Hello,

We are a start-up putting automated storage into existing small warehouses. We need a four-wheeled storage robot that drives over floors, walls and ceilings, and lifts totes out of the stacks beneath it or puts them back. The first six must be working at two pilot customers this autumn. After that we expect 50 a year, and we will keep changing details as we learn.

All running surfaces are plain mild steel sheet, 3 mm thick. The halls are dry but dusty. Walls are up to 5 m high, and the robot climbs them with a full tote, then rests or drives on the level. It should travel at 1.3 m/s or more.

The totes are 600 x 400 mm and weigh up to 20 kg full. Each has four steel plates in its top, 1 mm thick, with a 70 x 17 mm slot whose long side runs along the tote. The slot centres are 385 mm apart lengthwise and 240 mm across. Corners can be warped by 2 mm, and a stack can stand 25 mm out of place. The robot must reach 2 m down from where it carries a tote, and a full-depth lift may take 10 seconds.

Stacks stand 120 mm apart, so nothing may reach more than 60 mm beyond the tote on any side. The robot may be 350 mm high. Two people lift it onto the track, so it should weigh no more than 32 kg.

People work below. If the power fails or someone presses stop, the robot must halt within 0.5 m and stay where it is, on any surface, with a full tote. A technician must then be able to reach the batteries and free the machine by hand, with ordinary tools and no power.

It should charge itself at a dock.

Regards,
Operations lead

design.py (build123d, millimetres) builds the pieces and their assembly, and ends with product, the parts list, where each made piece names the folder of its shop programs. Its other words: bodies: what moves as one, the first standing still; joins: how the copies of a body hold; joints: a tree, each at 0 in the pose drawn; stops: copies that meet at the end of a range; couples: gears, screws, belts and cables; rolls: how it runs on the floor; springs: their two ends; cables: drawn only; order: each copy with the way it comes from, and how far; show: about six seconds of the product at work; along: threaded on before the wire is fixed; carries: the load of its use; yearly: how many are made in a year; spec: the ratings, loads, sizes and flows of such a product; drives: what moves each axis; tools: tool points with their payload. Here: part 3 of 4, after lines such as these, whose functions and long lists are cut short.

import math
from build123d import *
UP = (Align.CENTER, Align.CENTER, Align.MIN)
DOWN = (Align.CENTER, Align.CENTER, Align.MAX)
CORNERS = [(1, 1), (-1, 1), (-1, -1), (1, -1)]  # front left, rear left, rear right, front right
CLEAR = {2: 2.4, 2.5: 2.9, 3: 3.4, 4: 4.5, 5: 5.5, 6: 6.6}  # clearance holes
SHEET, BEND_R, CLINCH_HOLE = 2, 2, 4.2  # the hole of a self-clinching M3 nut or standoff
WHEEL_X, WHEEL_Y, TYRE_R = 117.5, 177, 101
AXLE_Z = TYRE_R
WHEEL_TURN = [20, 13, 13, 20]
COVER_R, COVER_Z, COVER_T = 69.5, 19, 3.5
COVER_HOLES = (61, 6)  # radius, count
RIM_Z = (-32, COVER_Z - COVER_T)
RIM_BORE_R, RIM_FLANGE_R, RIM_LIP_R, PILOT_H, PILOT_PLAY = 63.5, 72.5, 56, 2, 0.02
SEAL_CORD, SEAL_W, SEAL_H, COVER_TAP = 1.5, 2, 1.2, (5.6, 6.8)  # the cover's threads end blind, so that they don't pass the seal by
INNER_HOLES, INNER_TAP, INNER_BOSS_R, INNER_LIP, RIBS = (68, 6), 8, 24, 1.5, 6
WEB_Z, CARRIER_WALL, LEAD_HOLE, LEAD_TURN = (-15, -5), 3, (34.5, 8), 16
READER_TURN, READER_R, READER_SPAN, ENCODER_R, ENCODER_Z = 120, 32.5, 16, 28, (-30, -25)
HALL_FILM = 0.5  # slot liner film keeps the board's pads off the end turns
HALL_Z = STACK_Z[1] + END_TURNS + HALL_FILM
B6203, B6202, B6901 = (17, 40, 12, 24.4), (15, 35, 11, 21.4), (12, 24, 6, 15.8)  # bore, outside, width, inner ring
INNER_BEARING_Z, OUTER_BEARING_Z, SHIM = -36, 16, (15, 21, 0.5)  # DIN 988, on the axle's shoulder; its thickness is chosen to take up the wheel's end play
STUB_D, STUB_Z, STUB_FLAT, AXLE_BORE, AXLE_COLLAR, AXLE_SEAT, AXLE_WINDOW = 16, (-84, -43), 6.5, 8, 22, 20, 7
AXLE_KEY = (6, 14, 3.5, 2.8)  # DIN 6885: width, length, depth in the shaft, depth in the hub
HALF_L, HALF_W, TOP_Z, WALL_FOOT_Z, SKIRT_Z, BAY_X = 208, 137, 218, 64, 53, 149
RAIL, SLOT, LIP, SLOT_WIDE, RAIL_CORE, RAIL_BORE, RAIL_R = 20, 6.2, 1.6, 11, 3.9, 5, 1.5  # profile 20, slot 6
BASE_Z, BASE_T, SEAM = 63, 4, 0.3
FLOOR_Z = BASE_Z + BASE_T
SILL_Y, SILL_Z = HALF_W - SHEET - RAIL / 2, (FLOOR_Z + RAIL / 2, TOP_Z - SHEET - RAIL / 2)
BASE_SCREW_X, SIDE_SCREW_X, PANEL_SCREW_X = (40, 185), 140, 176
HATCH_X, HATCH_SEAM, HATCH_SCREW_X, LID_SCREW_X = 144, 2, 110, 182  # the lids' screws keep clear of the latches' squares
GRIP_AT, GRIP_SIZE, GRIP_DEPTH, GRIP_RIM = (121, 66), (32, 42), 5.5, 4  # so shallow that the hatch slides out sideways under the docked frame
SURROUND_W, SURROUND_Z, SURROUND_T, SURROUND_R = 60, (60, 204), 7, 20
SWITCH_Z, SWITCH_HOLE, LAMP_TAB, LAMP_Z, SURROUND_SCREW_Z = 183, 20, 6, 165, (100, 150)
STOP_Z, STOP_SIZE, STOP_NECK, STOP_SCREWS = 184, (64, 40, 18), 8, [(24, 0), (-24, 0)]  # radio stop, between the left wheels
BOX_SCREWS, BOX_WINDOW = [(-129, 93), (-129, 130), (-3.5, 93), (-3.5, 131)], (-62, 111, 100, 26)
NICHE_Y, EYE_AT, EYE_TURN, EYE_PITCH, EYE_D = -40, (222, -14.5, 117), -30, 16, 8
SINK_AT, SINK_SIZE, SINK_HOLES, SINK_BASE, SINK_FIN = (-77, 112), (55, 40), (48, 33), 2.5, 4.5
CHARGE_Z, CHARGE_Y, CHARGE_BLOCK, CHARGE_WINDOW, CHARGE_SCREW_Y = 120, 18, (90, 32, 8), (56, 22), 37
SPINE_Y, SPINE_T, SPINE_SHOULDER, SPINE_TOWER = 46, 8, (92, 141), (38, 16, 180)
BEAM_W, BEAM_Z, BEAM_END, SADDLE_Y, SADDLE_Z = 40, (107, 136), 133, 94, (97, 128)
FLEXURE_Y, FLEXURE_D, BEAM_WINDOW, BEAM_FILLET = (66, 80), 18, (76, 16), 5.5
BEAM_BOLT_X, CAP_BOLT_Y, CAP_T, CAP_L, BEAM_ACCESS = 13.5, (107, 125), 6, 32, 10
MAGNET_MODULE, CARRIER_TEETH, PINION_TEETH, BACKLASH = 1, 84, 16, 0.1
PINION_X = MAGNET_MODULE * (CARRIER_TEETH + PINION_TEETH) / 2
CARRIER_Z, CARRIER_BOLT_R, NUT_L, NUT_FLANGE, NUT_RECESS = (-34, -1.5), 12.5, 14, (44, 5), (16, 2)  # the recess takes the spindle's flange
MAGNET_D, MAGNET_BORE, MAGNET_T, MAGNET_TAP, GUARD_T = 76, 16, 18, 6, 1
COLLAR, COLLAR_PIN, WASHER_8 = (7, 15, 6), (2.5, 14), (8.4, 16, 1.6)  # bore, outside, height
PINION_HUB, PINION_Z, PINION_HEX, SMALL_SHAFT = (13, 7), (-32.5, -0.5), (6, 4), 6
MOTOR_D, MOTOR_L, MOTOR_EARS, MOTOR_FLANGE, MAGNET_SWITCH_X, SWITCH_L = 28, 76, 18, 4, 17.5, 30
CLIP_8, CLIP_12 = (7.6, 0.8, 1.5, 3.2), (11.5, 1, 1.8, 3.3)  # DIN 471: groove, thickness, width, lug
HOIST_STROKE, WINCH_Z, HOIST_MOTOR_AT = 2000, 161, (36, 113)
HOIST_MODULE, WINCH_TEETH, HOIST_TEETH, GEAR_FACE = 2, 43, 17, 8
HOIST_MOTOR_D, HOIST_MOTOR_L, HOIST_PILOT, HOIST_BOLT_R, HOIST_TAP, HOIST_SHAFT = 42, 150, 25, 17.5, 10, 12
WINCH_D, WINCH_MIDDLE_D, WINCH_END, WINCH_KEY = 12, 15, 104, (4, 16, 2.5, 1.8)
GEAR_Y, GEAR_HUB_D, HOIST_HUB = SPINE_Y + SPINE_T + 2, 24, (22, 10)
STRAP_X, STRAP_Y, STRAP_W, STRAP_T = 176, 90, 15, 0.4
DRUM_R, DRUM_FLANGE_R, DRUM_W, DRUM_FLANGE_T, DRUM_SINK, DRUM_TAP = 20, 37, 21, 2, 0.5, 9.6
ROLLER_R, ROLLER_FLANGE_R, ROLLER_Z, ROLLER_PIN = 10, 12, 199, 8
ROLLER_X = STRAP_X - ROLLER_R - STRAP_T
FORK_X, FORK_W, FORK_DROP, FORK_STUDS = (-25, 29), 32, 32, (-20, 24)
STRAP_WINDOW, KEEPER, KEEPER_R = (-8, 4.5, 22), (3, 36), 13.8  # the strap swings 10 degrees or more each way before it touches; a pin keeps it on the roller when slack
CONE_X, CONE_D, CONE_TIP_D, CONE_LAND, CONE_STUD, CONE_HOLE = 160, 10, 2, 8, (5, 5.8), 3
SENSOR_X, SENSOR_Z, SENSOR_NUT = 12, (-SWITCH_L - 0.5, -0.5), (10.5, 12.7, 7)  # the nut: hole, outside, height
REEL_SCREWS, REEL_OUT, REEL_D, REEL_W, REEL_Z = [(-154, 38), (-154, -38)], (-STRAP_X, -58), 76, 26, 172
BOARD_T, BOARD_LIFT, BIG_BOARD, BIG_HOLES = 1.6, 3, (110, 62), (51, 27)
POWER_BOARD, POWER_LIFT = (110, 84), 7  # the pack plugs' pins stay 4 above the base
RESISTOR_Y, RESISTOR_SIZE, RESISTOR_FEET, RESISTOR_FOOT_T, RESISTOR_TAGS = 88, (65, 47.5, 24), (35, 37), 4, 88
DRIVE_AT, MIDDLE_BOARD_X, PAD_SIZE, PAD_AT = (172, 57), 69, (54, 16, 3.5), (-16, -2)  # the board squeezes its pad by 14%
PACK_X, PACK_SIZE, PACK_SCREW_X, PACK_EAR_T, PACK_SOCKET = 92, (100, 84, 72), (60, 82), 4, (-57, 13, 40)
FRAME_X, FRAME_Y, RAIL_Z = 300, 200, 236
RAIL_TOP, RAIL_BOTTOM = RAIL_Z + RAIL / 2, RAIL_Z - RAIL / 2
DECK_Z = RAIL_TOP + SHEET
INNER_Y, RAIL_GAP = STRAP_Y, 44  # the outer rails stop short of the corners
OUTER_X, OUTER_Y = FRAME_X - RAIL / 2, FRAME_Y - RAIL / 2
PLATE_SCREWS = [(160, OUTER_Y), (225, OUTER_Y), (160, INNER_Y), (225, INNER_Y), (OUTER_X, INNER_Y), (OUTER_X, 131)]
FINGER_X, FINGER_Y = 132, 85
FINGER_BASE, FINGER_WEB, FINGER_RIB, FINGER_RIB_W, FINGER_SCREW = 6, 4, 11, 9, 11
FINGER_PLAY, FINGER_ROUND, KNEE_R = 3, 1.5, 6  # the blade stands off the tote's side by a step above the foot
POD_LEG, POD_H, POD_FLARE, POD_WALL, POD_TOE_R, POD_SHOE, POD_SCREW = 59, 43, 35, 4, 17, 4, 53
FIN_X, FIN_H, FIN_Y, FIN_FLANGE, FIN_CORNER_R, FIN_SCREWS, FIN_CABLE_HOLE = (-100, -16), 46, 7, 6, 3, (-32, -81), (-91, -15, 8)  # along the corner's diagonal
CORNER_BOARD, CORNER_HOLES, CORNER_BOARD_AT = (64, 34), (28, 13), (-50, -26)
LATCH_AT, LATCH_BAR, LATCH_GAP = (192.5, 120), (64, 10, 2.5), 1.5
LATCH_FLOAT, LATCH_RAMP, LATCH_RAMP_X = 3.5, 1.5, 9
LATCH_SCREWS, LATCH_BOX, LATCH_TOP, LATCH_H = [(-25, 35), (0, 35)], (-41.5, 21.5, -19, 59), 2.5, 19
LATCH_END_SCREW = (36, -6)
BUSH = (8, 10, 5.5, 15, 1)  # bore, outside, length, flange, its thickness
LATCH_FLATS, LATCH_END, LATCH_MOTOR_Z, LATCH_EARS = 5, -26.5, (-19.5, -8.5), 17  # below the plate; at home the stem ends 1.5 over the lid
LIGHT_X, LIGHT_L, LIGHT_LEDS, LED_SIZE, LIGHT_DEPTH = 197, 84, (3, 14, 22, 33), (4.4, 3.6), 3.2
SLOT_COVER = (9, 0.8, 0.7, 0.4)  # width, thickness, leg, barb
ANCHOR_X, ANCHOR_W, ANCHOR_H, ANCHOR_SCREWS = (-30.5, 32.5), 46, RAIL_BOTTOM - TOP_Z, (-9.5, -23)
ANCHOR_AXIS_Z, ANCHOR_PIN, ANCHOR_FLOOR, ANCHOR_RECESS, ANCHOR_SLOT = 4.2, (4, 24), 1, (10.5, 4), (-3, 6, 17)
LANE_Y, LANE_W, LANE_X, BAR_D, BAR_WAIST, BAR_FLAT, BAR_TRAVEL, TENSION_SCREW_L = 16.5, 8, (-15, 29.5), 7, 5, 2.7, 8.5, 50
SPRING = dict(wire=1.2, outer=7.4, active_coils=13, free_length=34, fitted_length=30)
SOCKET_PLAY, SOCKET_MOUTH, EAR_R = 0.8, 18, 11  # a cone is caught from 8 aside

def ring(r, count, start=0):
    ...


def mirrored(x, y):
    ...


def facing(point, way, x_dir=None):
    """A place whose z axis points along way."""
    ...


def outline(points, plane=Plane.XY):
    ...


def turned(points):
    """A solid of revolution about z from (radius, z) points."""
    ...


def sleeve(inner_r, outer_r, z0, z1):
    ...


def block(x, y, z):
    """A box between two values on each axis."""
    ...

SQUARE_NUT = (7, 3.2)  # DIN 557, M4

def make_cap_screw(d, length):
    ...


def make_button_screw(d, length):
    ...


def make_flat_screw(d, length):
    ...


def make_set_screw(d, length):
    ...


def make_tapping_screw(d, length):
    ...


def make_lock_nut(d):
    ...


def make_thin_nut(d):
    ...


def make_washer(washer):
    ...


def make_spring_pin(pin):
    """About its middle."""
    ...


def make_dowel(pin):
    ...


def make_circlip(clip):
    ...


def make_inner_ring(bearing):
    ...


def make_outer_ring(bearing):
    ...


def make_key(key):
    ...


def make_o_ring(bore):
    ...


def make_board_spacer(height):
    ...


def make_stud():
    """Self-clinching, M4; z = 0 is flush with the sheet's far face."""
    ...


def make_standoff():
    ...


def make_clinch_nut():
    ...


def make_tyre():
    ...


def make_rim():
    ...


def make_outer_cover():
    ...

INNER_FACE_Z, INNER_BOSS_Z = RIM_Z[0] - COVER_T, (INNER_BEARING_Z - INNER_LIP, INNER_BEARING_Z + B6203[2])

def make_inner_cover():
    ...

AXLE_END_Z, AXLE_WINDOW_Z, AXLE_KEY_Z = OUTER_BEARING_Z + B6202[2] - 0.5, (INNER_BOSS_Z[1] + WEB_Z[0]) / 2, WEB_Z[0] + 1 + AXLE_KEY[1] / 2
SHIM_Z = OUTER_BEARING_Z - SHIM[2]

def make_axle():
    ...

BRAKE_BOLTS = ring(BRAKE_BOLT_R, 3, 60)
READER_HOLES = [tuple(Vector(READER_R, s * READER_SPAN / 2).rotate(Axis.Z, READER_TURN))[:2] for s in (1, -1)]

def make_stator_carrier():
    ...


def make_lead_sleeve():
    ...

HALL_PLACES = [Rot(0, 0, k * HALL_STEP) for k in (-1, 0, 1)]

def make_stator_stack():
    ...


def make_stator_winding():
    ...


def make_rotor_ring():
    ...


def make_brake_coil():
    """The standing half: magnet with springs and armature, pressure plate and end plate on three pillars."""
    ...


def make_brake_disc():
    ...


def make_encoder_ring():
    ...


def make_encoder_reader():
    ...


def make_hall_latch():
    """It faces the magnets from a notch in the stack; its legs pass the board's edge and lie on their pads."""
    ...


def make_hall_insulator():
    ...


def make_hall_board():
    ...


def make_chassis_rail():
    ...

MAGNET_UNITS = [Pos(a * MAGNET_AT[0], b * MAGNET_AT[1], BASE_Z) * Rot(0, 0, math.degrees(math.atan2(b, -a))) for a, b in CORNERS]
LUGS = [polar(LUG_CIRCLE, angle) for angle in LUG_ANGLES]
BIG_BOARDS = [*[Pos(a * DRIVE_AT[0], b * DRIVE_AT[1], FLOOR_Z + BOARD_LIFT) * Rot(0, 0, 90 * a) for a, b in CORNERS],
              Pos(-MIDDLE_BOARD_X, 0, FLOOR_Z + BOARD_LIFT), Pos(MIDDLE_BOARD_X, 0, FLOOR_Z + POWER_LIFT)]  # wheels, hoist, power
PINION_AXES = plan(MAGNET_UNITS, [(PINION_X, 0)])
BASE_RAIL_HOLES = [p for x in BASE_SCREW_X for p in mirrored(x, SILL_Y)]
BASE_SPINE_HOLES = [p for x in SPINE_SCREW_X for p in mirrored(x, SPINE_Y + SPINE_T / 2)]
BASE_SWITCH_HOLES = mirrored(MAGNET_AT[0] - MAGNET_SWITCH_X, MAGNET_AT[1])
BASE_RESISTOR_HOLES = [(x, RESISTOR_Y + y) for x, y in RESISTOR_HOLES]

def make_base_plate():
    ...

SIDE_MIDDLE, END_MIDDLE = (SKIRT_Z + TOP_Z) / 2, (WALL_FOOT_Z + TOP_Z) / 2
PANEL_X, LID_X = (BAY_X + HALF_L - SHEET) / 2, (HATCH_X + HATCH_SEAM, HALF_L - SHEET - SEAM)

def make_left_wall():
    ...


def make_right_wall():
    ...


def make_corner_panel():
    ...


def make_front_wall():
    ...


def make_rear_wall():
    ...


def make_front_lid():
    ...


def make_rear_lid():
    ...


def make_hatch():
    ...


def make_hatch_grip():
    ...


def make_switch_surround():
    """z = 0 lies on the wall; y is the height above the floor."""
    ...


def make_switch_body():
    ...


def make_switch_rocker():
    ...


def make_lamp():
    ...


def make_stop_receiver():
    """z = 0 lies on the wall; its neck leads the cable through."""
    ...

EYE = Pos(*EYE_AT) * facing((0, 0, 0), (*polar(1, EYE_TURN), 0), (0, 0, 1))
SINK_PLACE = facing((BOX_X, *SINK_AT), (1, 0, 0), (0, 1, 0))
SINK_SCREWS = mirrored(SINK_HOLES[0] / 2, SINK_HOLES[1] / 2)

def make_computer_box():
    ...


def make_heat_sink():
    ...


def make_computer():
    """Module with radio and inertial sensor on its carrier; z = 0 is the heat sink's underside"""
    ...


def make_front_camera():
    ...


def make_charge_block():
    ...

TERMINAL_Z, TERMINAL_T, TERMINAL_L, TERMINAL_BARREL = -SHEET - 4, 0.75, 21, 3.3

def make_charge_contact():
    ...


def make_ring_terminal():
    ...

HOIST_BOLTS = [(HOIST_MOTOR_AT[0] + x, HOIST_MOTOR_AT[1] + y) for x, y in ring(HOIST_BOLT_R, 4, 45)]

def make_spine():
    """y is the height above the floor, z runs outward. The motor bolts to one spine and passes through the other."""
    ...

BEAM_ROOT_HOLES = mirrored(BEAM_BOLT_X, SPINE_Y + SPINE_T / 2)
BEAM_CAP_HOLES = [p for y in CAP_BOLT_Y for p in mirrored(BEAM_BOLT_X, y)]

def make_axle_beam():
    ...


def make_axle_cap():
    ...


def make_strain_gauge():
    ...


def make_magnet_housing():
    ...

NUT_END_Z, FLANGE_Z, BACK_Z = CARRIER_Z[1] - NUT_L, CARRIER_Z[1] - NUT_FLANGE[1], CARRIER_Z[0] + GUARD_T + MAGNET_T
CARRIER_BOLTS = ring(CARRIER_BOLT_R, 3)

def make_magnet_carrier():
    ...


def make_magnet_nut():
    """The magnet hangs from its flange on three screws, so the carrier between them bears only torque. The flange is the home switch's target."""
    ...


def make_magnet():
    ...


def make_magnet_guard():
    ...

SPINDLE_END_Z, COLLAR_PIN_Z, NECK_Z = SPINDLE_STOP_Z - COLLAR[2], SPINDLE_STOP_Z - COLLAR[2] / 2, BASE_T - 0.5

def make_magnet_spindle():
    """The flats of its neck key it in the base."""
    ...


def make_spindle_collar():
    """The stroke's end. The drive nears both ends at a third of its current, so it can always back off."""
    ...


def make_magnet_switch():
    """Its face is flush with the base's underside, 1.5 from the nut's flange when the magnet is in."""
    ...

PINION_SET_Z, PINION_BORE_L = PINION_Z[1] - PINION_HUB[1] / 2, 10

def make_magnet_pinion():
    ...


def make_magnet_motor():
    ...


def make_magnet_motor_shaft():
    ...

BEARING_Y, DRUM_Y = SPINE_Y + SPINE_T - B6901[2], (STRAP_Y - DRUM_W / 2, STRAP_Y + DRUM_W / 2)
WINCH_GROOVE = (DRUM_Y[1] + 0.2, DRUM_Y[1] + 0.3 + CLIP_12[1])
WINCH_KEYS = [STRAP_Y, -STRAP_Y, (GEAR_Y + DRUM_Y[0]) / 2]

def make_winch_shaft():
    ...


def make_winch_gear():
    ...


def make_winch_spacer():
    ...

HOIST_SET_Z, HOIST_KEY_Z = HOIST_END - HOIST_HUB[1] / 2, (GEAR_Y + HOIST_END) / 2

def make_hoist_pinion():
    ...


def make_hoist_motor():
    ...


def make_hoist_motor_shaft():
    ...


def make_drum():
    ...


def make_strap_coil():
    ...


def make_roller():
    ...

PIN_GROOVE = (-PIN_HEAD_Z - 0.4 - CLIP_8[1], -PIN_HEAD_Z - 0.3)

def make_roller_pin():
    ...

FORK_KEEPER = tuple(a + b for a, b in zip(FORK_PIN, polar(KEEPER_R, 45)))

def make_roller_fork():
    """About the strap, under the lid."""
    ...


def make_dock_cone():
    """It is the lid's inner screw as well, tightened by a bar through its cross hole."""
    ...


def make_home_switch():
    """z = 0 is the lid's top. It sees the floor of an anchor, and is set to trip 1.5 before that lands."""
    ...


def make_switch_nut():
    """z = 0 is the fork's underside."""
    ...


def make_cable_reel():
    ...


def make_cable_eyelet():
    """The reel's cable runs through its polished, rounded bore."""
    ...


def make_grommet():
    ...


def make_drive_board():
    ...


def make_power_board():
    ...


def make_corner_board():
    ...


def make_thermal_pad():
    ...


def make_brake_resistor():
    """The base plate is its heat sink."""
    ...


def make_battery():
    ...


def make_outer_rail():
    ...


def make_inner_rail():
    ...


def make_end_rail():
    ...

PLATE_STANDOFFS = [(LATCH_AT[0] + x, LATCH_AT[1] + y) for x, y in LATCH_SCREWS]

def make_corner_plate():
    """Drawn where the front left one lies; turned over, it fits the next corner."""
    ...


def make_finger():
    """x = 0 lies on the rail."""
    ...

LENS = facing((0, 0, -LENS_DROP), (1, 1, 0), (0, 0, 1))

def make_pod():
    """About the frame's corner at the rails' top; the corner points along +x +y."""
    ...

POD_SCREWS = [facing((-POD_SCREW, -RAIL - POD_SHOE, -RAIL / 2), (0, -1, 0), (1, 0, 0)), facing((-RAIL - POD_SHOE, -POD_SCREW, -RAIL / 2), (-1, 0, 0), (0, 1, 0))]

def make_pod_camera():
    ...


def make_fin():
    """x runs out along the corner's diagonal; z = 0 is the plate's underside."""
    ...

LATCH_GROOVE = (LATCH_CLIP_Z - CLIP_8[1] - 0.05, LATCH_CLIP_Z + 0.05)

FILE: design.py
LATCH_BAR_Z, LATCH_COLLAR_D = SHEET + LATCH_GAP, 10
RAMP_Y, RAMP_DEPTH = LATCH_BAR[1] / 2 + 0.5, LATCH_RAMP + 0.3  # of the bevel's apex
RAMP_W = RAMP_DEPTH * math.sqrt(3)


def make_latch_bar():
    """z = 0 is the plate's underside. A quarter turn lays the bar across the bin's slot."""
    with BuildPart() as latch:
        with BuildSketch(Plane.XY.offset(LATCH_BAR_Z)):
            RectangleRounded(*LATCH_BAR[:2], 4)
        extrude(amount=LATCH_BAR[2])
        for a, b in CORNERS:
            with Locations((a * LATCH_RAMP_X, b * RAMP_Y, LATCH_BAR_Z)):
                Cone(RAMP_W, 0, RAMP_DEPTH, align=UP, mode=Mode.SUBTRACT)
            section = [(b * RAMP_Y - RAMP_W, LATCH_BAR_Z), (b * RAMP_Y + RAMP_W, LATCH_BAR_Z), (b * RAMP_Y, LATCH_BAR_Z + RAMP_DEPTH)]
            extrude(outline(section, Plane.YZ.offset(a * LATCH_RAMP_X)), amount=LATCH_BAR[0] / 2, dir=(a, 0, 0), mode=Mode.SUBTRACT)
        add(sleeve(0, LATCH_COLLAR_D / 2 - 0.3, SHEET, LATCH_BAR_Z))
        add(sleeve(0, BUSH[0] / 2 - 0.03, LATCH_END, SHEET))
        add(sleeve(CLIP_8[0] / 2, BUSH[0], *LATCH_GROOVE), mode=Mode.SUBTRACT)
        for s in (1, -1):
            add(block((-BUSH[0], BUSH[0]), (s * LATCH_FLATS / 2, s * BUSH[0]), (LATCH_END, LATCH_MOTOR_Z[1])), mode=Mode.SUBTRACT)
            add(block((s * LATCH_FLATS / 2, s * BUSH[0]), (-BUSH[0], BUSH[0]), (LATCH_END, LATCH_MOTOR_Z[0])), mode=Mode.SUBTRACT)  # the hand release: a square for a spanner
    return latch.part


def make_latch_bush():
    """Sold oversize for an H7 seat; its flange lies between housing and circlip."""
    bore, outside, length, flange, t = BUSH
    r = outside / 2 + 0.02
    return turned([(bore / 2, t), (flange / 2, t), (flange / 2, 0), (r, 0), (r, t - length + 0.8), (r - 0.4, t - length), (bore / 2, t - length)])


LATCH_EAR_Z = LATCH_MOTOR_Z[0] + 5


def make_latch_housing():
    x0, x1, y0, y1 = LATCH_BOX
    with BuildPart() as housing:
        add(block((x0, x1), (y0, y1), (-LATCH_H, 0)))
        add(block((x0 + 2, x1), (y0 + 2, y1 - 2), (-LATCH_H, -LATCH_TOP)), mode=Mode.SUBTRACT)
        with Locations((LATCH_EARS, 0), (-LATCH_EARS, 0)):
            Cylinder(3.5, -LATCH_EAR_Z, align=DOWN)
        with Locations((LATCH_EARS, 0, LATCH_EAR_Z), (-LATCH_EARS, 0, LATCH_EAR_Z)):
            Cylinder(1.15, 10, align=UP, mode=Mode.SUBTRACT)
        Hole(BUSH[1] / 2 + 0.15)
        with Locations(facing((x0, *LATCH_END_SCREW), (1, 0, 0))):
            Cylinder(3.6, 9, align=UP)
            Cylinder(0.85, 8, align=UP, mode=Mode.SUBTRACT)
        with Locations(*LATCH_SCREWS):  # over the plate's standoffs, which take the screws' squeeze
            Cylinder(4.5, BOARD_LIFT, align=DOWN)
            Hole(CLINCH_HOLE / 2 + 0.2)
    return housing.part


def make_mirrored_latch_housing():
    with BuildPart() as housing:
        add(mirror(make_latch_housing(), Plane.YZ, mode=Mode.PRIVATE))
    return housing.part


def make_latch_motor():
    z0, z1 = LATCH_MOTOR_Z
    with BuildPart() as motor:
        add(block((-13, 13), (-12, 22), (z0, z1)))
        fillet(motor.edges().filter_by(Axis.Z), 4)
        with BuildSketch(Plane.XY.offset(LATCH_EAR_Z)):
            SlotOverall(2 * LATCH_EARS + 7, 9)
        extrude(amount=-2)
        with Locations(facing((0, 22, (z0 + z1) / 2), (0, 1, 0))):
            Cylinder((z1 - z0) / 2 - 0.5, 30, align=UP)
        with Locations((LATCH_EARS, 0), (-LATCH_EARS, 0)):
            Hole(1.6, 30)
        add(sleeve(0, 6.03, z0 + 1, z1), mode=Mode.SUBTRACT)
        Hole(BUSH[0] / 2 + 0.2, 30)  # the bar's stem comes out below
    return motor.part


def make_latch_motor_hub():
    z0, z1 = LATCH_MOTOR_Z
    with BuildPart() as hub:
        add(sleeve(0, 6, z0 + 1, z1))
        add(block((-BUSH[0] / 2 - 0.1, BUSH[0] / 2 + 0.1), (-LATCH_FLATS / 2 - 0.04, LATCH_FLATS / 2 + 0.04), (z0, z1)), mode=Mode.SUBTRACT)
    return hub.part


LED_X = [s * x for x in LIGHT_LEDS for s in (1, -1)]


def make_light_holder():
    """Slides along the rail's slot; z = 0 is the rail's face."""
    with BuildPart() as holder:
        add(block((-LIGHT_L / 2, LIGHT_L / 2), (-SLOT / 2 + 0.2, SLOT / 2 - 0.2), (-LIP - 0.2, -0.6)))
        add(block((-LIGHT_L / 2, LIGHT_L / 2), (-4.6, 4.6), (-LIP - 1.4, -LIP)))
        with Locations(*[(x, 0) for x in LED_X]):
            Box(LED_SIZE[0] + 0.4, LED_SIZE[1] + 0.4, RAIL, mode=Mode.SUBTRACT)
    return holder.part


def make_light_strip():
    with BuildPart() as strip:
        add(block((-LIGHT_L / 2, LIGHT_L / 2), (-3, 3), (-LIP - 1.9, -LIP - 1.4)))
        with Locations(*[(x, 0, -LIP - 1.4) for x in LED_X]):
            Box(*LED_SIZE, 2.5, align=UP)
    return strip.part


def make_slot_cover():
    """For profile 20, slot 6; z = 0 is the rail's face."""
    width, thickness, leg, barb = SLOT_COVER
    edge = SLOT / 2 - 0.05
    half = [(width / 2 - 0.5, thickness), (width / 2, 0), (edge, 0), (edge, -LIP), (SLOT / 2 + barb, -LIP), (edge - 0.3, -LIP - 1.4), (edge - leg, -LIP - 1.4), (edge - leg, 0)]
    with BuildPart() as cover:
        extrude(outline(half + [(-y, z) for y, z in half[::-1]], Plane.YZ), amount=INNER_Y - RAIL / 2 - 0.5, both=True)
    return cover.part


SOCKET_AT, BAR_X = (CONE_X - STRAP_X, SILL_Y - STRAP_Y), LANE_X[1] - BAR_D / 2
BAR_STOP_X, ANCHOR_PIN_X = BAR_X - BAR_WAIST / 2 - BAR_TRAVEL, (ANCHOR_PIN[0] + STRAP_T) / 2
SPRING_X = (BAR_X - BAR_FLAT - SPRING["fitted_length"], BAR_X - BAR_FLAT)
TENSION_HOLE = 4.2


def anchor_outline(hand):
    ear_x, ear_y = SOCKET_AT[0] + EAR_R, SOCKET_AT[1] + EAR_R
    corners = [(ANCHOR_X[0], -ANCHOR_W / 2), (ANCHOR_X[1], -ANCHOR_W / 2), (ANCHOR_X[1], ANCHOR_W / 2), (ear_x, ANCHOR_W / 2), (ear_x, ear_y), (ANCHOR_X[0], ear_y)]
    with BuildSketch() as plate:
        add(outline([(x, hand * y) for x, y in corners][::hand]))
        fillet([v for v in plate.vertices() if abs(v.Y) > ear_y - 1], EAR_R)
        fillet([v for v in plate.vertices() if abs(v.X - ear_x) < 0.01 and abs(v.Y) < ANCHOR_W / 2 + 1], 5.5)
        fillet([v for v in plate.vertices() if v.X > ANCHOR_X[1] - 0.01 or hand * v.Y < 0.01 - ANCHOR_W / 2], 2)
    return plate.sketch


def anchor_windows():
    """The springs' lanes and the strap's way in."""
    with BuildSketch() as windows:
        with Locations(*[(sum(LANE_X) / 2, s * LANE_Y) for s in (1, -1)]):
            RectangleRounded(LANE_X[1] - LANE_X[0], LANE_W, 1.6)
        with Locations((sum(ANCHOR_SLOT[:2]) / 2, 0)):
            RectangleRounded(ANCHOR_SLOT[1] - ANCHOR_SLOT[0], ANCHOR_SLOT[2], 1.6)
    return windows.sketch


def anchor_channel():
    """Room for the strap's loop and for the bar."""
    with BuildSketch() as channel:
        with Locations((ANCHOR_SLOT[0], 0)):
            RectangleRounded(LANE_X[1] - ANCHOR_SLOT[0], ANCHOR_SLOT[2], 1.6, align=(Align.MIN, Align.CENTER))
        with Locations((BAR_STOP_X, 0)):
            RectangleRounded(LANE_X[1] - BAR_STOP_X, 2 * LANE_Y + LANE_W, 1.6, align=(Align.MIN, Align.CENTER))
    return channel.sketch


def strap_anchor(hand):
    """Under the inner rail. Its ear takes a dock cone; hand is the side of the ear."""
    bore_r = (CONE_D + SOCKET_PLAY) / 2
    with BuildPart() as anchor:
        extrude(anchor_outline(hand), amount=ANCHOR_H, dir=(0, 0, 1))
        extrude(anchor_windows(), amount=ANCHOR_H, dir=(0, 0, 1), mode=Mode.SUBTRACT)
        with BuildSketch(Plane.XY.offset(ANCHOR_FLOOR)):
            add(anchor_channel())
        extrude(amount=ANCHOR_H, mode=Mode.SUBTRACT)
        with Locations(*[facing((x, 0, 0), (0, 0, -1)) for x in ANCHOR_SCREWS]):
            CounterBoreHole(CLEAR[5] / 2, ANCHOR_RECESS[0] / 2, ANCHOR_RECESS[1])
        with Locations(facing((SOCKET_AT[0], hand * SOCKET_AT[1], 0), (0, 0, -1))):
            CounterSinkHole(bore_r, SOCKET_MOUTH / 2, counter_sink_angle=90)
        with Locations(*[facing((0, s * LANE_Y, ANCHOR_AXIS_Z), (1, 0, 0)) for s in (1, -1)]):
            Cylinder(TENSION_HOLE / 2, 4 * ANCHOR_X[1], mode=Mode.SUBTRACT)
        with Locations(facing((ANCHOR_PIN_X, -hand * ANCHOR_W / 2, ANCHOR_AXIS_Z), (0, hand, 0))):
            Cylinder(ANCHOR_PIN[0] / 2, ANCHOR_W / 2 + LANE_Y, align=UP, mode=Mode.SUBTRACT)
    return anchor.part


def make_strap_anchor():
    return strap_anchor(1)


def make_mirrored_strap_anchor():
    return strap_anchor(-1)


BAR_HALF = [(BAR_D / 2 - 1, LANE_Y + LANE_W / 2 - 0.5), (BAR_D / 2, LANE_Y + LANE_W / 2 - 1.5), (BAR_D / 2, LANE_Y - LANE_W / 2 + 0.5), (BAR_WAIST / 2, LANE_Y - LANE_W / 2 + 0.5)]


def make_strap_bar():
    """The strap's sewn loop lies round its waist; the springs bear on its flats."""
    half = [(0, BAR_HALF[0][1]), *BAR_HALF]
    with BuildPart() as bar:
        add(turned(half + [(r, -z) for r, z in half[::-1]]))
        add(block((-BAR_D, -BAR_FLAT), (-BAR_D, BAR_D), (-ANCHOR_W, ANCHOR_W)), mode=Mode.SUBTRACT)
        with Locations(*[facing((0, 0, s * LANE_Y), (1, 0, 0)) for s in (1, -1)]):
            Cylinder(TENSION_HOLE / 2, 2 * BAR_D, mode=Mode.SUBTRACT)
    return bar.part


def make_strap_spring():
    return sleeve(SPRING["outer"] / 2 - SPRING["wire"], SPRING["outer"] / 2, 0, SPRING["fitted_length"])


CLIP_REACH, HOLDER_SCREW, HOLDER_T = INNER_Y - RAIL / 2 + REEL_OUT[1], (13, 5), 4
CLAMP_SCREW, CLAMP_SLIT, CLAMP_SEAT, REEL_CABLE = (-9, -5), 0.8, CLIP_REACH + 3, 4


def make_cable_holder():
    """A slit clamp beside the inner rail that takes the reel's pull off the plug; z = 0 is the rail's face"""
    with BuildPart() as holder:
        add(block((-6, 20), (-4.5, 11), (0, HOLDER_T)))
        add(block((-6, 4.5), (-4.5, 0), (0, CLIP_REACH)))
        add(block((CLAMP_SCREW[0] - 4.5, 4.5), (-10, 0), (CLIP_REACH - 7.5, CLIP_REACH + 4.5)))
        add(block((-RAIL, 0), (-10, 0), (CLIP_REACH - CLAMP_SLIT / 2, CLIP_REACH + CLAMP_SLIT / 2)), mode=Mode.SUBTRACT)
        with Locations(CLAMP_SCREW):
            Hole(1.15)
        with Locations((*CLAMP_SCREW, CLIP_REACH)):
            Cylinder(1.6, RAIL, align=UP, mode=Mode.SUBTRACT)
        with Locations((*CLAMP_SCREW, CLAMP_SEAT)):
            Cylinder(3.2, RAIL, align=UP, mode=Mode.SUBTRACT)
        with Locations(HOLDER_SCREW):
            Hole(CLEAR[5] / 2)
        with Locations(facing((0, 0, CLIP_REACH), (0, 1, 0))):
            Cylinder(REEL_CABLE / 2, RAIL, mode=Mode.SUBTRACT)
    return holder.part


# ---------------------------------------------------------------- where the copies go

def each(frames, *places):
    """Every place in every frame."""
    return [frame * place for frame in frames for place in places]


def heads(points, z, way=1):
    """Screws at these points, their heads up (1) or down (-1)."""
    return [facing((x, y, z), (0, 0, way), (1, 0, 0)) for x, y in points]


def upright(point, way):
    """A place on a wall that faces the level direction way, its y axis up."""
    return facing(point, (*way, 0), (-way[1], way[0], 0))


def key_seat(d, key, z):
    return facing((d / 2 - key[2], 0, z), (1, 0, 0), (0, 0, 1))


def lanes(x):
    """Along both tension screws of each anchor, pointing outward."""
    return each(DOCKS, *[facing((x, s * LANE_Y, ANCHOR_AXIS_Z), (1, 0, 0), (0, 1, 0)) for s in (1, -1)])


def slot_nuts(screws, thickness):
    return each(screws, Pos(0, 0, -thickness - LIP))


HUBS = [facing((a * WHEEL_X, b * WHEEL_Y, AXLE_Z), (0, b, 0), (0, 0, -1)) for a, b in CORNERS]  # the axles' flats face the floor
RIMS = [hub * Rot(0, 0, 90 + turn) for hub, turn in zip(HUBS, WHEEL_TURN)]
PINIONS = each(MAGNET_UNITS, Pos(PINION_X, 0) * Rot(0, 0, 180 / PINION_TEETH))

MAGNET_MOTORS = [Pos(*axis, FLOOR_Z) for axis in PINION_AXES]
SPINES = [upright((0, s * SPINE_Y, 0), (0, s)) for s in (1, -1)]
WINCH = facing((0, 0, WINCH_Z), (0, 1, 0), (HOIST_MOTOR_AT[0], 0, WINCH_Z - HOIST_MOTOR_AT[1]))  # x points away from the motor
HOIST_MOTOR = upright((-HOIST_MOTOR_AT[0], 0, HOIST_MOTOR_AT[1]), (0, 1))
HOIST_PINION = WINCH * Pos(-HOIST_MODULE * (WINCH_TEETH + HOIST_TEETH) / 2, 0) * Rot(0, 0, -6 * 360 / HOIST_TEETH)  # its set screw faces up
DRUMS = each([WINCH], Pos(0, 0, STRAP_Y), Pos(0, 0, -STRAP_Y))
BEAMS = [Pos(s * WHEEL_X, 0) for s in (1, -1)]
DOCKS = [Pos(a * STRAP_X, b * STRAP_Y, TOP_Z) * Rot(0, 0, 90 - 90 * a) for a, b in CORNERS]
ROLLERS = [upright((a * ROLLER_X, b * STRAP_Y, ROLLER_Z), (0, b)) for a, b in CORNERS]
STOP_RECEIVER = upright((0, HALF_W, STOP_Z), (0, 1))
SURROUND, CHARGER = upright((0, -HALF_W, 0), (0, -1)), upright((-HALF_L, 0, CHARGE_Z), (-1, 0))
PACKS = [Pos(s * PACK_X, 0, SPINE_SHOULDER[1]) * Rot(0, 0, 90 - 90 * s) for s in (1, -1)]
PODS = [Pos(a * FRAME_X, b * FRAME_Y, RAIL_TOP) * Rot(0, 0, 90 * k) for k, (a, b) in enumerate(CORNERS)]
FINS = each(PODS, Rot(0, 0, 45))
CORNER_BOARDS = each(FINS, upright((CORNER_BOARD_AT[0], FIN_Y - BOARD_LIFT, CORNER_BOARD_AT[1]), (0, -1)))
LATCHES = [Pos(a * LATCH_AT[0], b * LATCH_AT[1], RAIL_TOP) * Rot(0, 0, 90 - 90 * b) for a, b in CORNERS]
FINGERS = [*[Pos(a * FINGER_X, b * FRAME_Y, RAIL_Z) * Rot(0, 0, 90 * b) for a, b in CORNERS], *[Pos(a * FRAME_X, b * FINGER_Y, RAIL_Z) * Rot(0, 0, 90 - 90 * a) for a, b in CORNERS]]
LIGHTS = [upright((a * LIGHT_X, b * FRAME_Y, RAIL_Z), (0, b)) for a, b in CORNERS]
CABLE_HOLDER = upright((REEL_OUT[0], RAIL / 2 - INNER_Y, RAIL_Z - HOLDER_SCREW[1]), (0, 1))
STANDOFF_POINTS = [(a * x, b * y) for a, b in CORNERS for x, y in PLATE_STANDOFFS]
LID_Z = TOP_Z - SHEET
LIDS = [Pos(0, 0, LID_Z) * Rot(0, 0, turn) for turn in (0, 180)]
MAGNET_SWITCHES = [Pos(*at, BASE_Z) for at in BASE_SWITCH_HOLES]
CAP_Z = AXLE_Z - STUB_FLAT - CAP_T

AT = {
    "Axle": HUBS, "Stator carrier": HUBS, "Stator stack": HUBS, "Stator winding": HUBS, "Brake coil": HUBS,
    "Axle key": each(HUBS, key_seat(AXLE_SEAT, AXLE_KEY, AXLE_KEY_Z)),
    "Lead sleeve": each(HUBS, facing((0, 0, AXLE_WINDOW_Z), (1, 0, 0))),
    "Hall insulator": each(HUBS, Pos(0, 0, HALL_Z - HALL_FILM)), "Hall board": each(HUBS, Pos(0, 0, HALL_Z)),
    "Hall latch": each(HUBS, *HALL_PLACES),
    "Brake screw": each(HUBS, *heads(BRAKE_BOLTS, WEB_Z[0], -1)),
    "Encoder reader": each(HUBS, Rot(0, 0, READER_TURN)),
    "Reader screw": each(HUBS, *heads(READER_HOLES, WEB_Z[0] - 3, -1)),
    "Inboard bearing inner ring": each(HUBS, Pos(0, 0, INNER_BEARING_Z)), "Inboard bearing outer ring": each(RIMS, Pos(0, 0, INNER_BEARING_Z)),
    "Outboard bearing inner ring": each(HUBS, Pos(0, 0, OUTER_BEARING_Z)), "Outboard bearing outer ring": each(RIMS, Pos(0, 0, OUTER_BEARING_Z)),
    "Tyre": RIMS, "Rim": RIMS, "Rotor ring": RIMS, "Inner cover": RIMS, "Outer cover": RIMS, "Encoder ring": RIMS, "Brake disc": RIMS,
    "Wheel shim": each(HUBS, Pos(0, 0, SHIM_Z)),
    "Inner seal": each(RIMS, Pos(0, 0, RIM_Z[0] + SEAL_H / 2)), "Outer seal": each(RIMS, Pos(0, 0, RIM_Z[1] - SEAL_H / 2)),
    "Inner cover screw": each(RIMS, *heads(ring(*INNER_HOLES), INNER_FACE_Z, -1)),
    "Outer cover screw": each(RIMS, *heads(ring(*COVER_HOLES), COVER_Z)),

    "Base plate": [Pos(0, 0, BASE_Z)],
    "Magnet housing": MAGNET_UNITS, "Magnet spindle": MAGNET_UNITS, "Magnet carrier": MAGNET_UNITS, "Magnet nut": MAGNET_UNITS,
    "Housing screw": each(MAGNET_UNITS, *heads(LUGS, BASE_T)),
    "Spindle washer": each(MAGNET_UNITS, Pos(0, 0, BASE_T)), "Spindle nut": each(MAGNET_UNITS, Pos(0, 0, BASE_T + WASHER_8[2])),
    "Spindle collar": MAGNET_UNITS, "Collar pin": each(MAGNET_UNITS, facing((0, 0, COLLAR_PIN_Z), (1, 0, 0))),
    "Magnet switch": MAGNET_SWITCHES, "Magnet switch nut": each(MAGNET_SWITCHES, Pos(0, 0, BASE_T)),
    "Magnet": each(MAGNET_UNITS, Pos(0, 0, BACK_Z - MAGNET_T)),
    "Magnet guard": each(MAGNET_UNITS, Pos(0, 0, CARRIER_Z[0])),
    "Carrier screw": each(MAGNET_UNITS, *heads(CARRIER_BOLTS, CARRIER_Z[1])),
    "Magnet pinion": PINIONS, "Magnet motor": MAGNET_MOTORS, "Magnet motor shaft": each(PINIONS, Pos(0, 0, BASE_T)),
    "Pinion set screw": each(PINIONS, facing((PINION_HUB[0] / 2, 0, PINION_SET_Z), (1, 0, 0))),
    "Magnet motor screw": each(MAGNET_MOTORS, *heads([(MOTOR_EARS, 0), (-MOTOR_EARS, 0)], MOTOR_FLANGE)),

    "Drive board": BIG_BOARDS[:-1], "Power board": BIG_BOARDS[-1:], "Corner board": CORNER_BOARDS,
    "Thermal pad": each(BIG_BOARDS[:-1], Pos(*PAD_AT, -BOARD_LIFT)),
    "Board spacer": each(BIG_BOARDS[:-1], *heads(mirrored(*BIG_HOLES), -BOARD_LIFT)), "Board screw": each(BIG_BOARDS[:-1], *heads(mirrored(*BIG_HOLES), BOARD_T)),
    "Power board spacer": each(BIG_BOARDS[-1:], *heads(mirrored(*BIG_HOLES), -POWER_LIFT)), "Power board screw": each(BIG_BOARDS[-1:], *heads(mirrored(*BIG_HOLES), BOARD_T)),
    "Brake resistor": [Pos(0, RESISTOR_Y, FLOOR_Z)], "Resistor screw": heads(BASE_RESISTOR_HOLES, FLOOR_Z + RESISTOR_FOOT_T),

    "Spine": SPINES, "Spine screw": heads(BASE_SPINE_HOLES, BASE_Z, -1),
    "Winch shaft": [WINCH], "Winch gear": [WINCH], "Winch spacer": [WINCH * Rot(180, 0, 0)], "Drum": DRUMS, "Strap coil": DRUMS,
    "Winch bearing inner ring": each([WINCH, WINCH * Rot(180, 0, 0)], Pos(0, 0, BEARING_Y)),
    "Winch bearing outer ring": each(SPINES, Pos(0, WINCH_Z, SPINE_T - B6901[2])),
    "Winch key": each([WINCH], *[key_seat(WINCH_D, WINCH_KEY, z) for z in WINCH_KEYS]),
    "Winch circlip": each([WINCH, WINCH * Rot(180, 0, 0)], Pos(0, 0, WINCH_GROOVE[0] + 0.05)),
    "Strap screw": each(DRUMS, facing((DRUM_SINK - DRUM_R, 0, 0), (-1, 0, 0))),
    "Hoist motor": [HOIST_MOTOR], "Hoist motor shaft": [HOIST_PINION], "Hoist pinion": [HOIST_PINION],
    "Hoist motor screw": each(SPINES[:1], *heads(HOIST_BOLTS, SPINE_T)),
    "Hoist set screw": [HOIST_PINION * facing((0, HOIST_HUB[0] / 2, HOIST_SET_Z), (0, 1, 0))], "Hoist key": [HOIST_PINION * key_seat(HOIST_SHAFT, WINCH_KEY, HOIST_KEY_Z)],
    "Axle beam": BEAMS, "Beam screw": each(BEAMS, *heads(BEAM_ROOT_HOLES, BEAM_Z[1])),
    "Strain gauge": [Pos(x, y, BEAM_Z[1]) for x, y in mirrored(WHEEL_X, sum(FLEXURE_Y) / 2)],
    "Axle cap": [Pos(x, y, CAP_Z) for x, y in mirrored(WHEEL_X, sum(CAP_BOLT_Y) / 2)],
    "Cap screw": each(BEAMS, *heads(BEAM_CAP_HOLES, SADDLE_Z[1])),

    "Chassis rail": [Pos(0, s * SILL_Y, z) for z in SILL_Z for s in (1, -1)],
    "Base screw": heads(BASE_RAIL_HOLES, BASE_Z, -1),
    "Left wall": [upright((0, HALF_W - SHEET, SIDE_MIDDLE), (0, 1))], "Right wall": [upright((0, SHEET - HALF_W, SIDE_MIDDLE), (0, -1))],
    "Corner panel": [upright((a * PANEL_X, b * (HALF_W - SHEET / 2) + a * SHEET / 2, END_MIDDLE), (0, -a)) for a, b in CORNERS],
    "Wall screw": [upright((a * x, b * HALF_W, z), (0, b)) for z in SILL_Z for x in (SIDE_SCREW_X, PANEL_SCREW_X) for a, b in CORNERS],
    "Front wall": [upright((HALF_L - SHEET, 0, END_MIDDLE), (1, 0))], "Rear wall": [upright((SHEET - HALF_L, 0, END_MIDDLE), (-1, 0))],
    "End screw": [upright((a * HALF_L, b * SILL_Y, z), (a, 0)) for z in SILL_Z for a, b in CORNERS],
    "Front lid": LIDS[:1], "Rear lid": LIDS[1:], "Hatch": LIDS[:1],
    "Lid screw": heads(mirrored(LID_SCREW_X, SILL_Y), TOP_Z), "Hatch screw": heads(mirrored(HATCH_SCREW_X, SILL_Y), TOP_Z),
    "Hatch grip": [Pos(*GRIP_AT, TOP_Z)],
    "Switch surround": [SURROUND], "Surround screw": each([SURROUND], *heads([(0, z) for z in SURROUND_SCREW_Z], -SHEET, -1)),
    "Switch body": [SURROUND * Pos(0, SWITCH_Z, SURROUND_T)], "Switch rocker": [SURROUND * Pos(0, SWITCH_Z, SURROUND_T)],
    "Lamp": [SURROUND * Pos(0, LAMP_Z, SURROUND_T - 3)],
    "Stop receiver": [STOP_RECEIVER], "Receiver screw": each([STOP_RECEIVER], *heads(STOP_SCREWS, -SHEET, -1)),
    "Computer box": [Location()], "Heat sink": [SINK_PLACE], "Computer": [SINK_PLACE], "Front camera": [EYE],
    "Heat sink screw": each([SINK_PLACE], *heads(SINK_SCREWS, SINK_BASE)),
    "Camera screw": each([EYE], *heads(mirrored(EYE_PITCH / 2, EYE_PITCH / 2), 0)),
    "Box screw": [upright((HALF_L - SHEET, y, z), (-1, 0)) for y, z in BOX_SCREWS],
    "Charge block": [CHARGER], "Charge contact": each([CHARGER], *heads([(CHARGE_Y, 0), (-CHARGE_Y, 0)], CHARGE_BLOCK[2])),
    "Contact nut": each([CHARGER], *heads([(CHARGE_Y, 0), (-CHARGE_Y, 0)], -SHEET - 1, -1)),
    "Ring terminal": each([CHARGER], *[facing((s * CHARGE_Y, 0, TERMINAL_Z), (0, 0, -1), (0, -1, 0)) for s in (1, -1)]),
    "Terminal nut": each([CHARGER], *heads([(CHARGE_Y, 0), (-CHARGE_Y, 0)], TERMINAL_Z - TERMINAL_T, -1)),
    "Charge block screw": each([CHARGER], *heads([(CHARGE_SCREW_Y, 0), (-CHARGE_SCREW_Y, 0)], -SHEET, -1)),
    "Battery": PACKS, "Battery screw": [place for x in PACK_SCREW_X for place in heads(mirrored(x, SPINE_Y + SPINE_T / 2), SPINE_SHOULDER[1] + PACK_EAR_T)],
    "Roller fork": each(DOCKS, Pos(0, 0, -SHEET)), "Dock cone": heads(mirrored(CONE_X, SILL_Y), TOP_Z),
    "Fork stud": each(DOCKS, *heads([(x, 0) for x in FORK_STUDS], 0, -1)), "Fork nut": each(DOCKS, *heads([(x, 0) for x in FORK_STUDS], -2 * SHEET, -1)),
    "Strap keeper": each(DOCKS, upright((FORK_KEEPER[0], 0, -SHEET - FORK_KEEPER[1]), (0, 1))),
    "Roller": ROLLERS, "Roller pin": ROLLERS, "Roller circlip": each(ROLLERS, Pos(0, 0, PIN_GROOVE[0] + 0.05)),
    "Home switch": [DOCKS[0] * Pos(SENSOR_X, 0)], "Switch nut": [DOCKS[0] * Pos(SENSOR_X, 0, -2 * SHEET)],
    "Switch lock nut": [DOCKS[0] * Pos(SENSOR_X, 0, -2 * SHEET - SENSOR_NUT[2]) * Rot(180, 0, 90)],
    "Cable reel": [Location()], "Reel screw": heads(REEL_SCREWS, TOP_Z),
    "Cable eyelet": [Pos(*REEL_OUT, TOP_Z)], "Grommet": each(FINS, upright((FIN_CABLE_HOLE[0], FIN_Y, FIN_CABLE_HOLE[1]), (0, -1))),

    "Outer rail": [Pos(0, s * OUTER_Y, RAIL_Z) for s in (1, -1)], "Inner rail": [Pos(0, s * INNER_Y, RAIL_Z) for s in (1, -1)],
    "End rail": [Pos(s * OUTER_X, 0, RAIL_Z) * Rot(0, 0, 90) for s in (1, -1)],
    "Corner plate": [facing((0, 0, RAIL_TOP if a == b else DECK_Z), (0, 0, a * b), (a, 0, 0)) for a, b in CORNERS],
    "Plate screw": [Pos(a * x, b * y, DECK_Z) * Rot(0, 0, 90 * (x == OUTER_X)) for a, b in CORNERS for x, y in PLATE_SCREWS],
    "Finger": FINGERS, "Finger screw": each(FINGERS, *[upright((FINGER_PLAY + FINGER_WEB, s * FINGER_SCREW, 0), (1, 0)) for s in (1, -1)]),
    "Pod": PODS, "Pod screw": each(PODS, *POD_SCREWS), "Pod camera": each(PODS, LENS),
    "Fin": FINS, "Fin screw": each(FINS, *heads([(x, 0) for x in FIN_SCREWS], SHEET)), "Fin nut": each(FINS, *heads([(x, 0) for x in FIN_SCREWS], -SHEET, -1)),
    "Fin standoff": each(CORNER_BOARDS, *heads(mirrored(*CORNER_HOLES), -BOARD_LIFT - SHEET)), "Corner board screw": each(CORNER_BOARDS, *heads(mirrored(*CORNER_HOLES), BOARD_T)),
    "Latch housing": LATCHES[::2], "Mirrored latch housing": LATCHES[1::2], "Latch bar": LATCHES, "Latch motor": LATCHES, "Latch motor hub": LATCHES,
    "Plate standoff": heads(STANDOFF_POINTS, DECK_Z, -1), "Latch housing screw": heads(STANDOFF_POINTS, RAIL_TOP - BOARD_LIFT, -1),
    "Latch bush": each(LATCHES, *heads([(0, 0)], -LATCH_TOP, -1)),
    "Latch circlip": each(LATCHES, Pos(0, 0, LATCH_GROOVE[0] + 0.05)),
    "Latch motor screw": each(LATCHES, *heads([(LATCH_EARS, 0), (-LATCH_EARS, 0)], LATCH_EAR_Z - 2, -1)),
    "Latch end screw": [latch * upright((a * b * LATCH_BOX[0], *LATCH_END_SCREW), (-a * b, 0)) for latch, (a, b) in zip(LATCHES, CORNERS)],
    "Light holder": LIGHTS, "Light strip": LIGHTS, "Slot cover": [upright((s * (FRAME_X - RAIL), 0, RAIL_Z), (-s, 0)) for s in (1, -1)],
    "Strap anchor": DOCKS[::2], "Mirrored strap anchor": DOCKS[1::2], "Anchor screw": each(DOCKS, *heads([(x, 0) for x in ANCHOR_SCREWS], ANCHOR_RECESS[1], -1)),
    "Anchor pin": each(DOCKS, upright((ANCHOR_PIN_X, -ANCHOR_PIN[1] / 2, ANCHOR_AXIS_Z), (0, 1))), "Strap bar": each(DOCKS, upright((BAR_X, 0, ANCHOR_AXIS_Z), (0, -1))),
    "Strap spring": lanes(SPRING_X[0]), "Tension nut": lanes(SPRING_X[0] - SQUARE_NUT[1]), "Tension screw": lanes(ANCHOR_X[1]),
    "Cable holder": [CABLE_HOLDER], "Holder screw": [CABLE_HOLDER * Pos(*HOLDER_SCREW, HOLDER_T)], "Clamp screw": [CABLE_HOLDER * Pos(*CLAMP_SCREW, CLAMP_SEAT)],
}
AT["Chassis nut"] = slot_nuts(AT["Base screw"], BASE_T) + slot_nuts(AT["Wall screw"] + AT["Lid screw"] + AT["Hatch screw"] + AT["Dock cone"], SHEET)
AT["Frame nut"] = [*slot_nuts(AT["Plate screw"], SHEET), *slot_nuts(AT["Finger screw"], FINGER_PLAY + FINGER_WEB), *slot_nuts(AT["Pod screw"], POD_SHOE),
                   *slot_nuts(AT["Anchor screw"], ANCHOR_H - ANCHOR_RECESS[1]), *slot_nuts(AT["Holder screw"], HOLDER_T)]


def placed(piece, name):
    return [place * piece for place in AT[name]]


if __name__ == "__main__":
    assembly = Compound(children=[
        *placed(make_axle(), "Axle"),  # Axle
        *placed(make_stator_carrier(), "Stator carrier"),  # Stator carrier
        *placed(make_stator_stack(), "Stator stack"),  # Stator stack
        *placed(make_stator_winding(), "Stator winding"),  # Stator winding
        *placed(make_brake_coil(), "Brake coil"),  # Brake coil
        *placed(make_key(AXLE_KEY), "Axle key"),  # Axle key
        *placed(make_lead_sleeve(), "Lead sleeve"),  # Lead sleeve
        *placed(make_hall_insulator(), "Hall insulator"),  # Hall insulator
        *placed(make_hall_board(), "Hall board"),  # Hall board
        *placed(make_hall_latch(), "Hall latch"),  # Hall latch
        *placed(make_cap_screw(5, 16), "Brake screw"),  # Brake screw
        *placed(make_encoder_reader(), "Encoder reader"),  # Encoder reader
        *placed(make_cap_screw(3, 8), "Reader screw"),  # Reader screw
        *placed(make_inner_ring(B6203), "Inboard bearing inner ring"),  # Inboard bearing inner ring
        *placed(make_outer_ring(B6203), "Inboard bearing outer ring"),  # Inboard bearing outer ring
        *placed(make_inner_ring(B6202), "Outboard bearing inner ring"),  # Outboard bearing inner ring
        *placed(make_outer_ring(B6202), "Outboard bearing outer ring"),  # Outboard bearing outer ring
        *placed(make_tyre(), "Tyre"),  # Tyre
        *placed(make_rim(), "Rim"),  # Rim
        *placed(make_rotor_ring(), "Rotor ring"),  # Rotor ring
        *placed(make_inner_cover(), "Inner cover"),  # Inner cover
        *placed(make_outer_cover(), "Outer cover"),  # Outer cover
        *placed(make_encoder_ring(), "Encoder ring"),  # Encoder ring
        *placed(make_brake_disc(), "Brake disc"),  # Brake disc
        *placed(make_washer(SHIM), "Wheel shim"),  # Wheel shim
        *placed(make_o_ring(2 * RIM_BORE_R), "Inner seal"),  # Inner seal
        *placed(make_o_ring(2 * RIM_LIP_R), "Outer seal"),  # Outer seal
        *placed(make_flat_screw(3, 10), "Inner cover screw"),  # Inner cover screw
        *placed(make_flat_screw(4, 8), "Outer cover screw"),  # Outer cover screw
        *placed(make_base_plate(), "Base plate"),  # Base plate
        *placed(make_magnet_housing(), "Magnet housing"),  # Magnet housing
        *placed(make_magnet_spindle(), "Magnet spindle"),  # Magnet spindle
        *placed(make_magnet_carrier(), "Magnet carrier"),  # Magnet carrier
        *placed(make_magnet_nut(), "Magnet nut"),  # Magnet nut
        *placed(make_flat_screw(4, 12), "Housing screw"),  # Housing screw
        *placed(make_washer(WASHER_8), "Spindle washer"),  # Spindle washer
        *placed(make_lock_nut(8), "Spindle nut"),  # Spindle nut
        *placed(make_spindle_collar(), "Spindle collar"),  # Spindle collar
        *placed(make_spring_pin(COLLAR_PIN), "Collar pin"),  # Collar pin
        *placed(make_magnet_switch(), "Magnet switch"),  # Magnet switch
        *placed(make_thin_nut(8), "Magnet switch nut"),  # Magnet switch nut
        *placed(make_magnet(), "Magnet"),  # Magnet
        *placed(make_magnet_guard(), "Magnet guard"),  # Magnet guard
        *placed(make_flat_screw(3, 18), "Carrier screw"),  # Carrier screw
        *placed(make_magnet_pinion(), "Magnet pinion"),  # Magnet pinion
        *placed(make_magnet_motor(), "Magnet motor"),  # Magnet motor
        *placed(make_magnet_motor_shaft(), "Magnet motor shaft"),  # Magnet motor shaft
        *placed(make_set_screw(3, 4), "Pinion set screw"),  # Pinion set screw
        *placed(make_cap_screw(3, 8), "Magnet motor screw"),  # Magnet motor screw
        *placed(make_drive_board(), "Drive board"),  # Drive board
        *placed(make_power_board(), "Power board"),  # Power board
        *placed(make_corner_board(), "Corner board"),  # Corner board
        *placed(make_thermal_pad(), "Thermal pad"),  # Thermal pad
        *placed(make_board_spacer(BOARD_LIFT), "Board spacer"),  # Board spacer
        *placed(make_cap_screw(3, 8), "Board screw"),  # Board screw
        *placed(make_board_spacer(POWER_LIFT), "Power board spacer"),  # Power board spacer
        *placed(make_cap_screw(3, 12), "Power board screw"),  # Power board screw
        *placed(make_brake_resistor(), "Brake resistor"),  # Brake resistor
        *placed(make_cap_screw(4, 8), "Resistor screw"),  # Resistor screw
        *placed(make_spine(), "Spine"),  # Spine
        *placed(make_flat_screw(5, 16), "Spine screw"),  # Spine screw
        *placed(make_winch_shaft(), "Winch shaft"),  # Winch shaft
        *placed(make_winch_gear(), "Winch gear"),  # Winch gear
        *placed(make_winch_spacer(), "Winch spacer"),  # Winch spacer
        *placed(make_drum(), "Drum"),  # Drum
        *placed(make_strap_coil(), "Strap coil"),  # Strap coil
        *placed(make_inner_ring(B6901), "Winch bearing inner ring"),  # Winch bearing inner ring
        *placed(make_outer_ring(B6901), "Winch bearing outer ring"),  # Winch bearing outer ring
        *placed(make_key(WINCH_KEY), "Winch key"),  # Winch key
        *placed(make_circlip(CLIP_12), "Winch circlip"),  # Winch circlip
        *placed(make_flat_screw(4, 8), "Strap screw"),  # Strap screw
        *placed(make_hoist_motor(), "Hoist motor"),  # Hoist motor
        *placed(make_hoist_motor_shaft(), "Hoist motor shaft"),  # Hoist motor shaft
        *placed(make_hoist_pinion(), "Hoist pinion"),  # Hoist pinion
        *placed(make_flat_screw(4, 16), "Hoist motor screw"),  # Hoist motor screw
        *placed(make_set_screw(5, 5), "Hoist set screw"),  # Hoist set screw
        *placed(make_key(WINCH_KEY), "Hoist key"),  # Hoist key
        *placed(make_axle_beam(), "Axle beam"),  # Axle beam
        *placed(make_cap_screw(5, 40), "Beam screw"),  # Beam screw
        *placed(make_strain_gauge(), "Strain gauge"),  # Strain gauge
        *placed(make_axle_cap(), "Axle cap"),  # Axle cap
        *placed(make_cap_screw(6, 40), "Cap screw"),  # Cap screw
        *placed(make_chassis_rail(), "Chassis rail"),  # Chassis rail
        *placed(make_button_screw(5, 8), "Base screw"),  # Base screw
        *placed(make_left_wall(), "Left wall"),  # Left wall
        *placed(make_right_wall(), "Right wall"),  # Right wall
        *placed(make_corner_panel(), "Corner panel"),  # Corner panel
        *placed(make_button_screw(5, 6), "Wall screw"),  # Wall screw
        *placed(make_front_wall(), "Front wall"),  # Front wall
        *placed(make_rear_wall(), "Rear wall"),  # Rear wall
        *placed(make_cap_screw(6, 12), "End screw"),  # End screw
        *placed(make_front_lid(), "Front lid"),  # Front lid
        *placed(make_rear_lid(), "Rear lid"),  # Rear lid
        *placed(make_hatch(), "Hatch"),  # Hatch
        *placed(make_button_screw(5, 6), "Lid screw"),  # Lid screw
        *placed(make_button_screw(5, 6), "Hatch screw"),  # Hatch screw
        *placed(make_hatch_grip(), "Hatch grip"),  # Hatch grip
        *placed(make_switch_surround(), "Switch surround"),  # Switch surround
        *placed(make_tapping_screw(2.2, 6.5), "Surround screw"),  # Surround screw
        *placed(make_switch_body(), "Switch body"),  # Switch body
        *placed(make_switch_rocker(), "Switch rocker"),  # Switch rocker
        *placed(make_lamp(), "Lamp"),  # Lamp
        *placed(make_stop_receiver(), "Stop receiver"),  # Stop receiver
        *placed(make_button_screw(3, 6), "Receiver screw"),  # Receiver screw
        *placed(make_computer_box(), "Computer box"),  # Computer box
        *placed(make_heat_sink(), "Heat sink"),  # Heat sink
        *placed(make_computer(), "Computer"),  # Computer
        *placed(make_front_camera(), "Front camera"),  # Front camera
        *placed(make_cap_screw(2.5, 10), "Heat sink screw"),  # Heat sink screw
        *placed(make_cap_screw(2, 6), "Camera screw"),  # Camera screw
        *placed(make_tapping_screw(2.9, 9.5), "Box screw"),  # Box screw
        *placed(make_charge_block(), "Charge block"),  # Charge block
        *placed(make_charge_contact(), "Charge contact"),  # Charge contact
        *placed(make_thin_nut(6), "Contact nut"),  # Contact nut
        *placed(make_ring_terminal(), "Ring terminal"),  # Ring terminal
        *placed(make_lock_nut(6), "Terminal nut"),  # Terminal nut
        *placed(make_tapping_screw(2.9, 9.5), "Charge block screw"),  # Charge block screw
        *placed(make_battery(), "Battery"),  # Battery
        *placed(make_cap_screw(4, 12), "Battery screw"),  # Battery screw
        *placed(make_roller_fork(), "Roller fork"),  # Roller fork
        *placed(make_dock_cone(), "Dock cone"),  # Dock cone
        *placed(make_stud(), "Fork stud"),  # Fork stud
        *placed(make_lock_nut(4), "Fork nut"),  # Fork nut
        *placed(make_spring_pin(KEEPER), "Strap keeper"),  # Strap keeper
        *placed(make_roller(), "Roller"),  # Roller
        *placed(make_roller_pin(), "Roller pin"),  # Roller pin
        *placed(make_circlip(CLIP_8), "Roller circlip"),  # Roller circlip
        *placed(make_home_switch(), "Home switch"),  # Home switch

        *placed(make_switch_nut(), "Switch nut"),  # Switch nut
        *placed(make_thin_nut(8), "Switch lock nut"),  # Switch lock nut
        *placed(make_cable_reel(), "Cable reel"),  # Cable reel
        *placed(make_button_screw(3, 6), "Reel screw"),  # Reel screw
        *placed(make_cable_eyelet(), "Cable eyelet"),  # Cable eyelet
        *placed(make_grommet(), "Grommet"),  # Grommet
        *placed(make_outer_rail(), "Outer rail"),  # Outer rail
        *placed(make_inner_rail(), "Inner rail"),  # Inner rail
        *placed(make_end_rail(), "End rail"),  # End rail
        *placed(make_corner_plate(), "Corner plate"),  # Corner plate
        *placed(make_button_screw(5, 6), "Plate screw"),  # Plate screw
        *placed(make_finger(), "Finger"),  # Finger
        *placed(make_button_screw(5, 12), "Finger screw"),  # Finger screw
        *placed(make_pod(), "Pod"),  # Pod
        *placed(make_button_screw(5, 8), "Pod screw"),  # Pod screw
        *placed(make_pod_camera(), "Pod camera"),  # Pod camera
        *placed(make_fin(), "Fin"),  # Fin
        *placed(make_button_screw(3, 6), "Fin screw"),  # Fin screw
        *placed(make_clinch_nut(), "Fin nut"),  # Fin nut
        *placed(make_standoff(), "Fin standoff"),  # Fin standoff
        *placed(make_button_screw(3, 6), "Corner board screw"),  # Corner board screw
        *placed(make_latch_housing(), "Latch housing"),  # Latch housing
        *placed(make_mirrored_latch_housing(), "Mirrored latch housing"),  # Mirrored latch housing
        *placed(make_latch_bar(), "Latch bar"),  # Latch bar
        *placed(make_latch_motor(), "Latch motor"),  # Latch motor
        *placed(make_latch_motor_hub(), "Latch motor hub"),  # Latch motor hub
        *placed(make_standoff(), "Plate standoff"),  # Plate standoff
        *placed(make_button_screw(3, 6), "Latch housing screw"),  # Latch housing screw
        *placed(make_latch_bush(), "Latch bush"),  # Latch bush
        *placed(make_circlip(CLIP_8), "Latch circlip"),  # Latch circlip
        *placed(make_tapping_screw(2.9, 9.5), "Latch motor screw"),  # Latch motor screw
        *placed(make_tapping_screw(2.2, 6.5), "Latch end screw"),  # Latch end screw
        *placed(make_slot_cover(), "Slot cover"),  # Slot cover
        *placed(make_light_holder(), "Light holder"),  # Light holder
        *placed(make_light_strip(), "Light strip"),  # Light strip
        *placed(make_strap_anchor(), "Strap anchor"),  # Strap anchor
        *placed(make_mirrored_strap_anchor(), "Mirrored strap anchor"),  # Mirrored strap anchor
        *placed(make_button_screw(5, 8), "Anchor screw"),  # Anchor screw
        *placed(make_dowel(ANCHOR_PIN), "Anchor pin"),  # Anchor pin
        *placed(make_strap_bar(), "Strap bar"),  # Strap bar
        *placed(make_strap_spring(), "Strap spring"),  # Strap spring
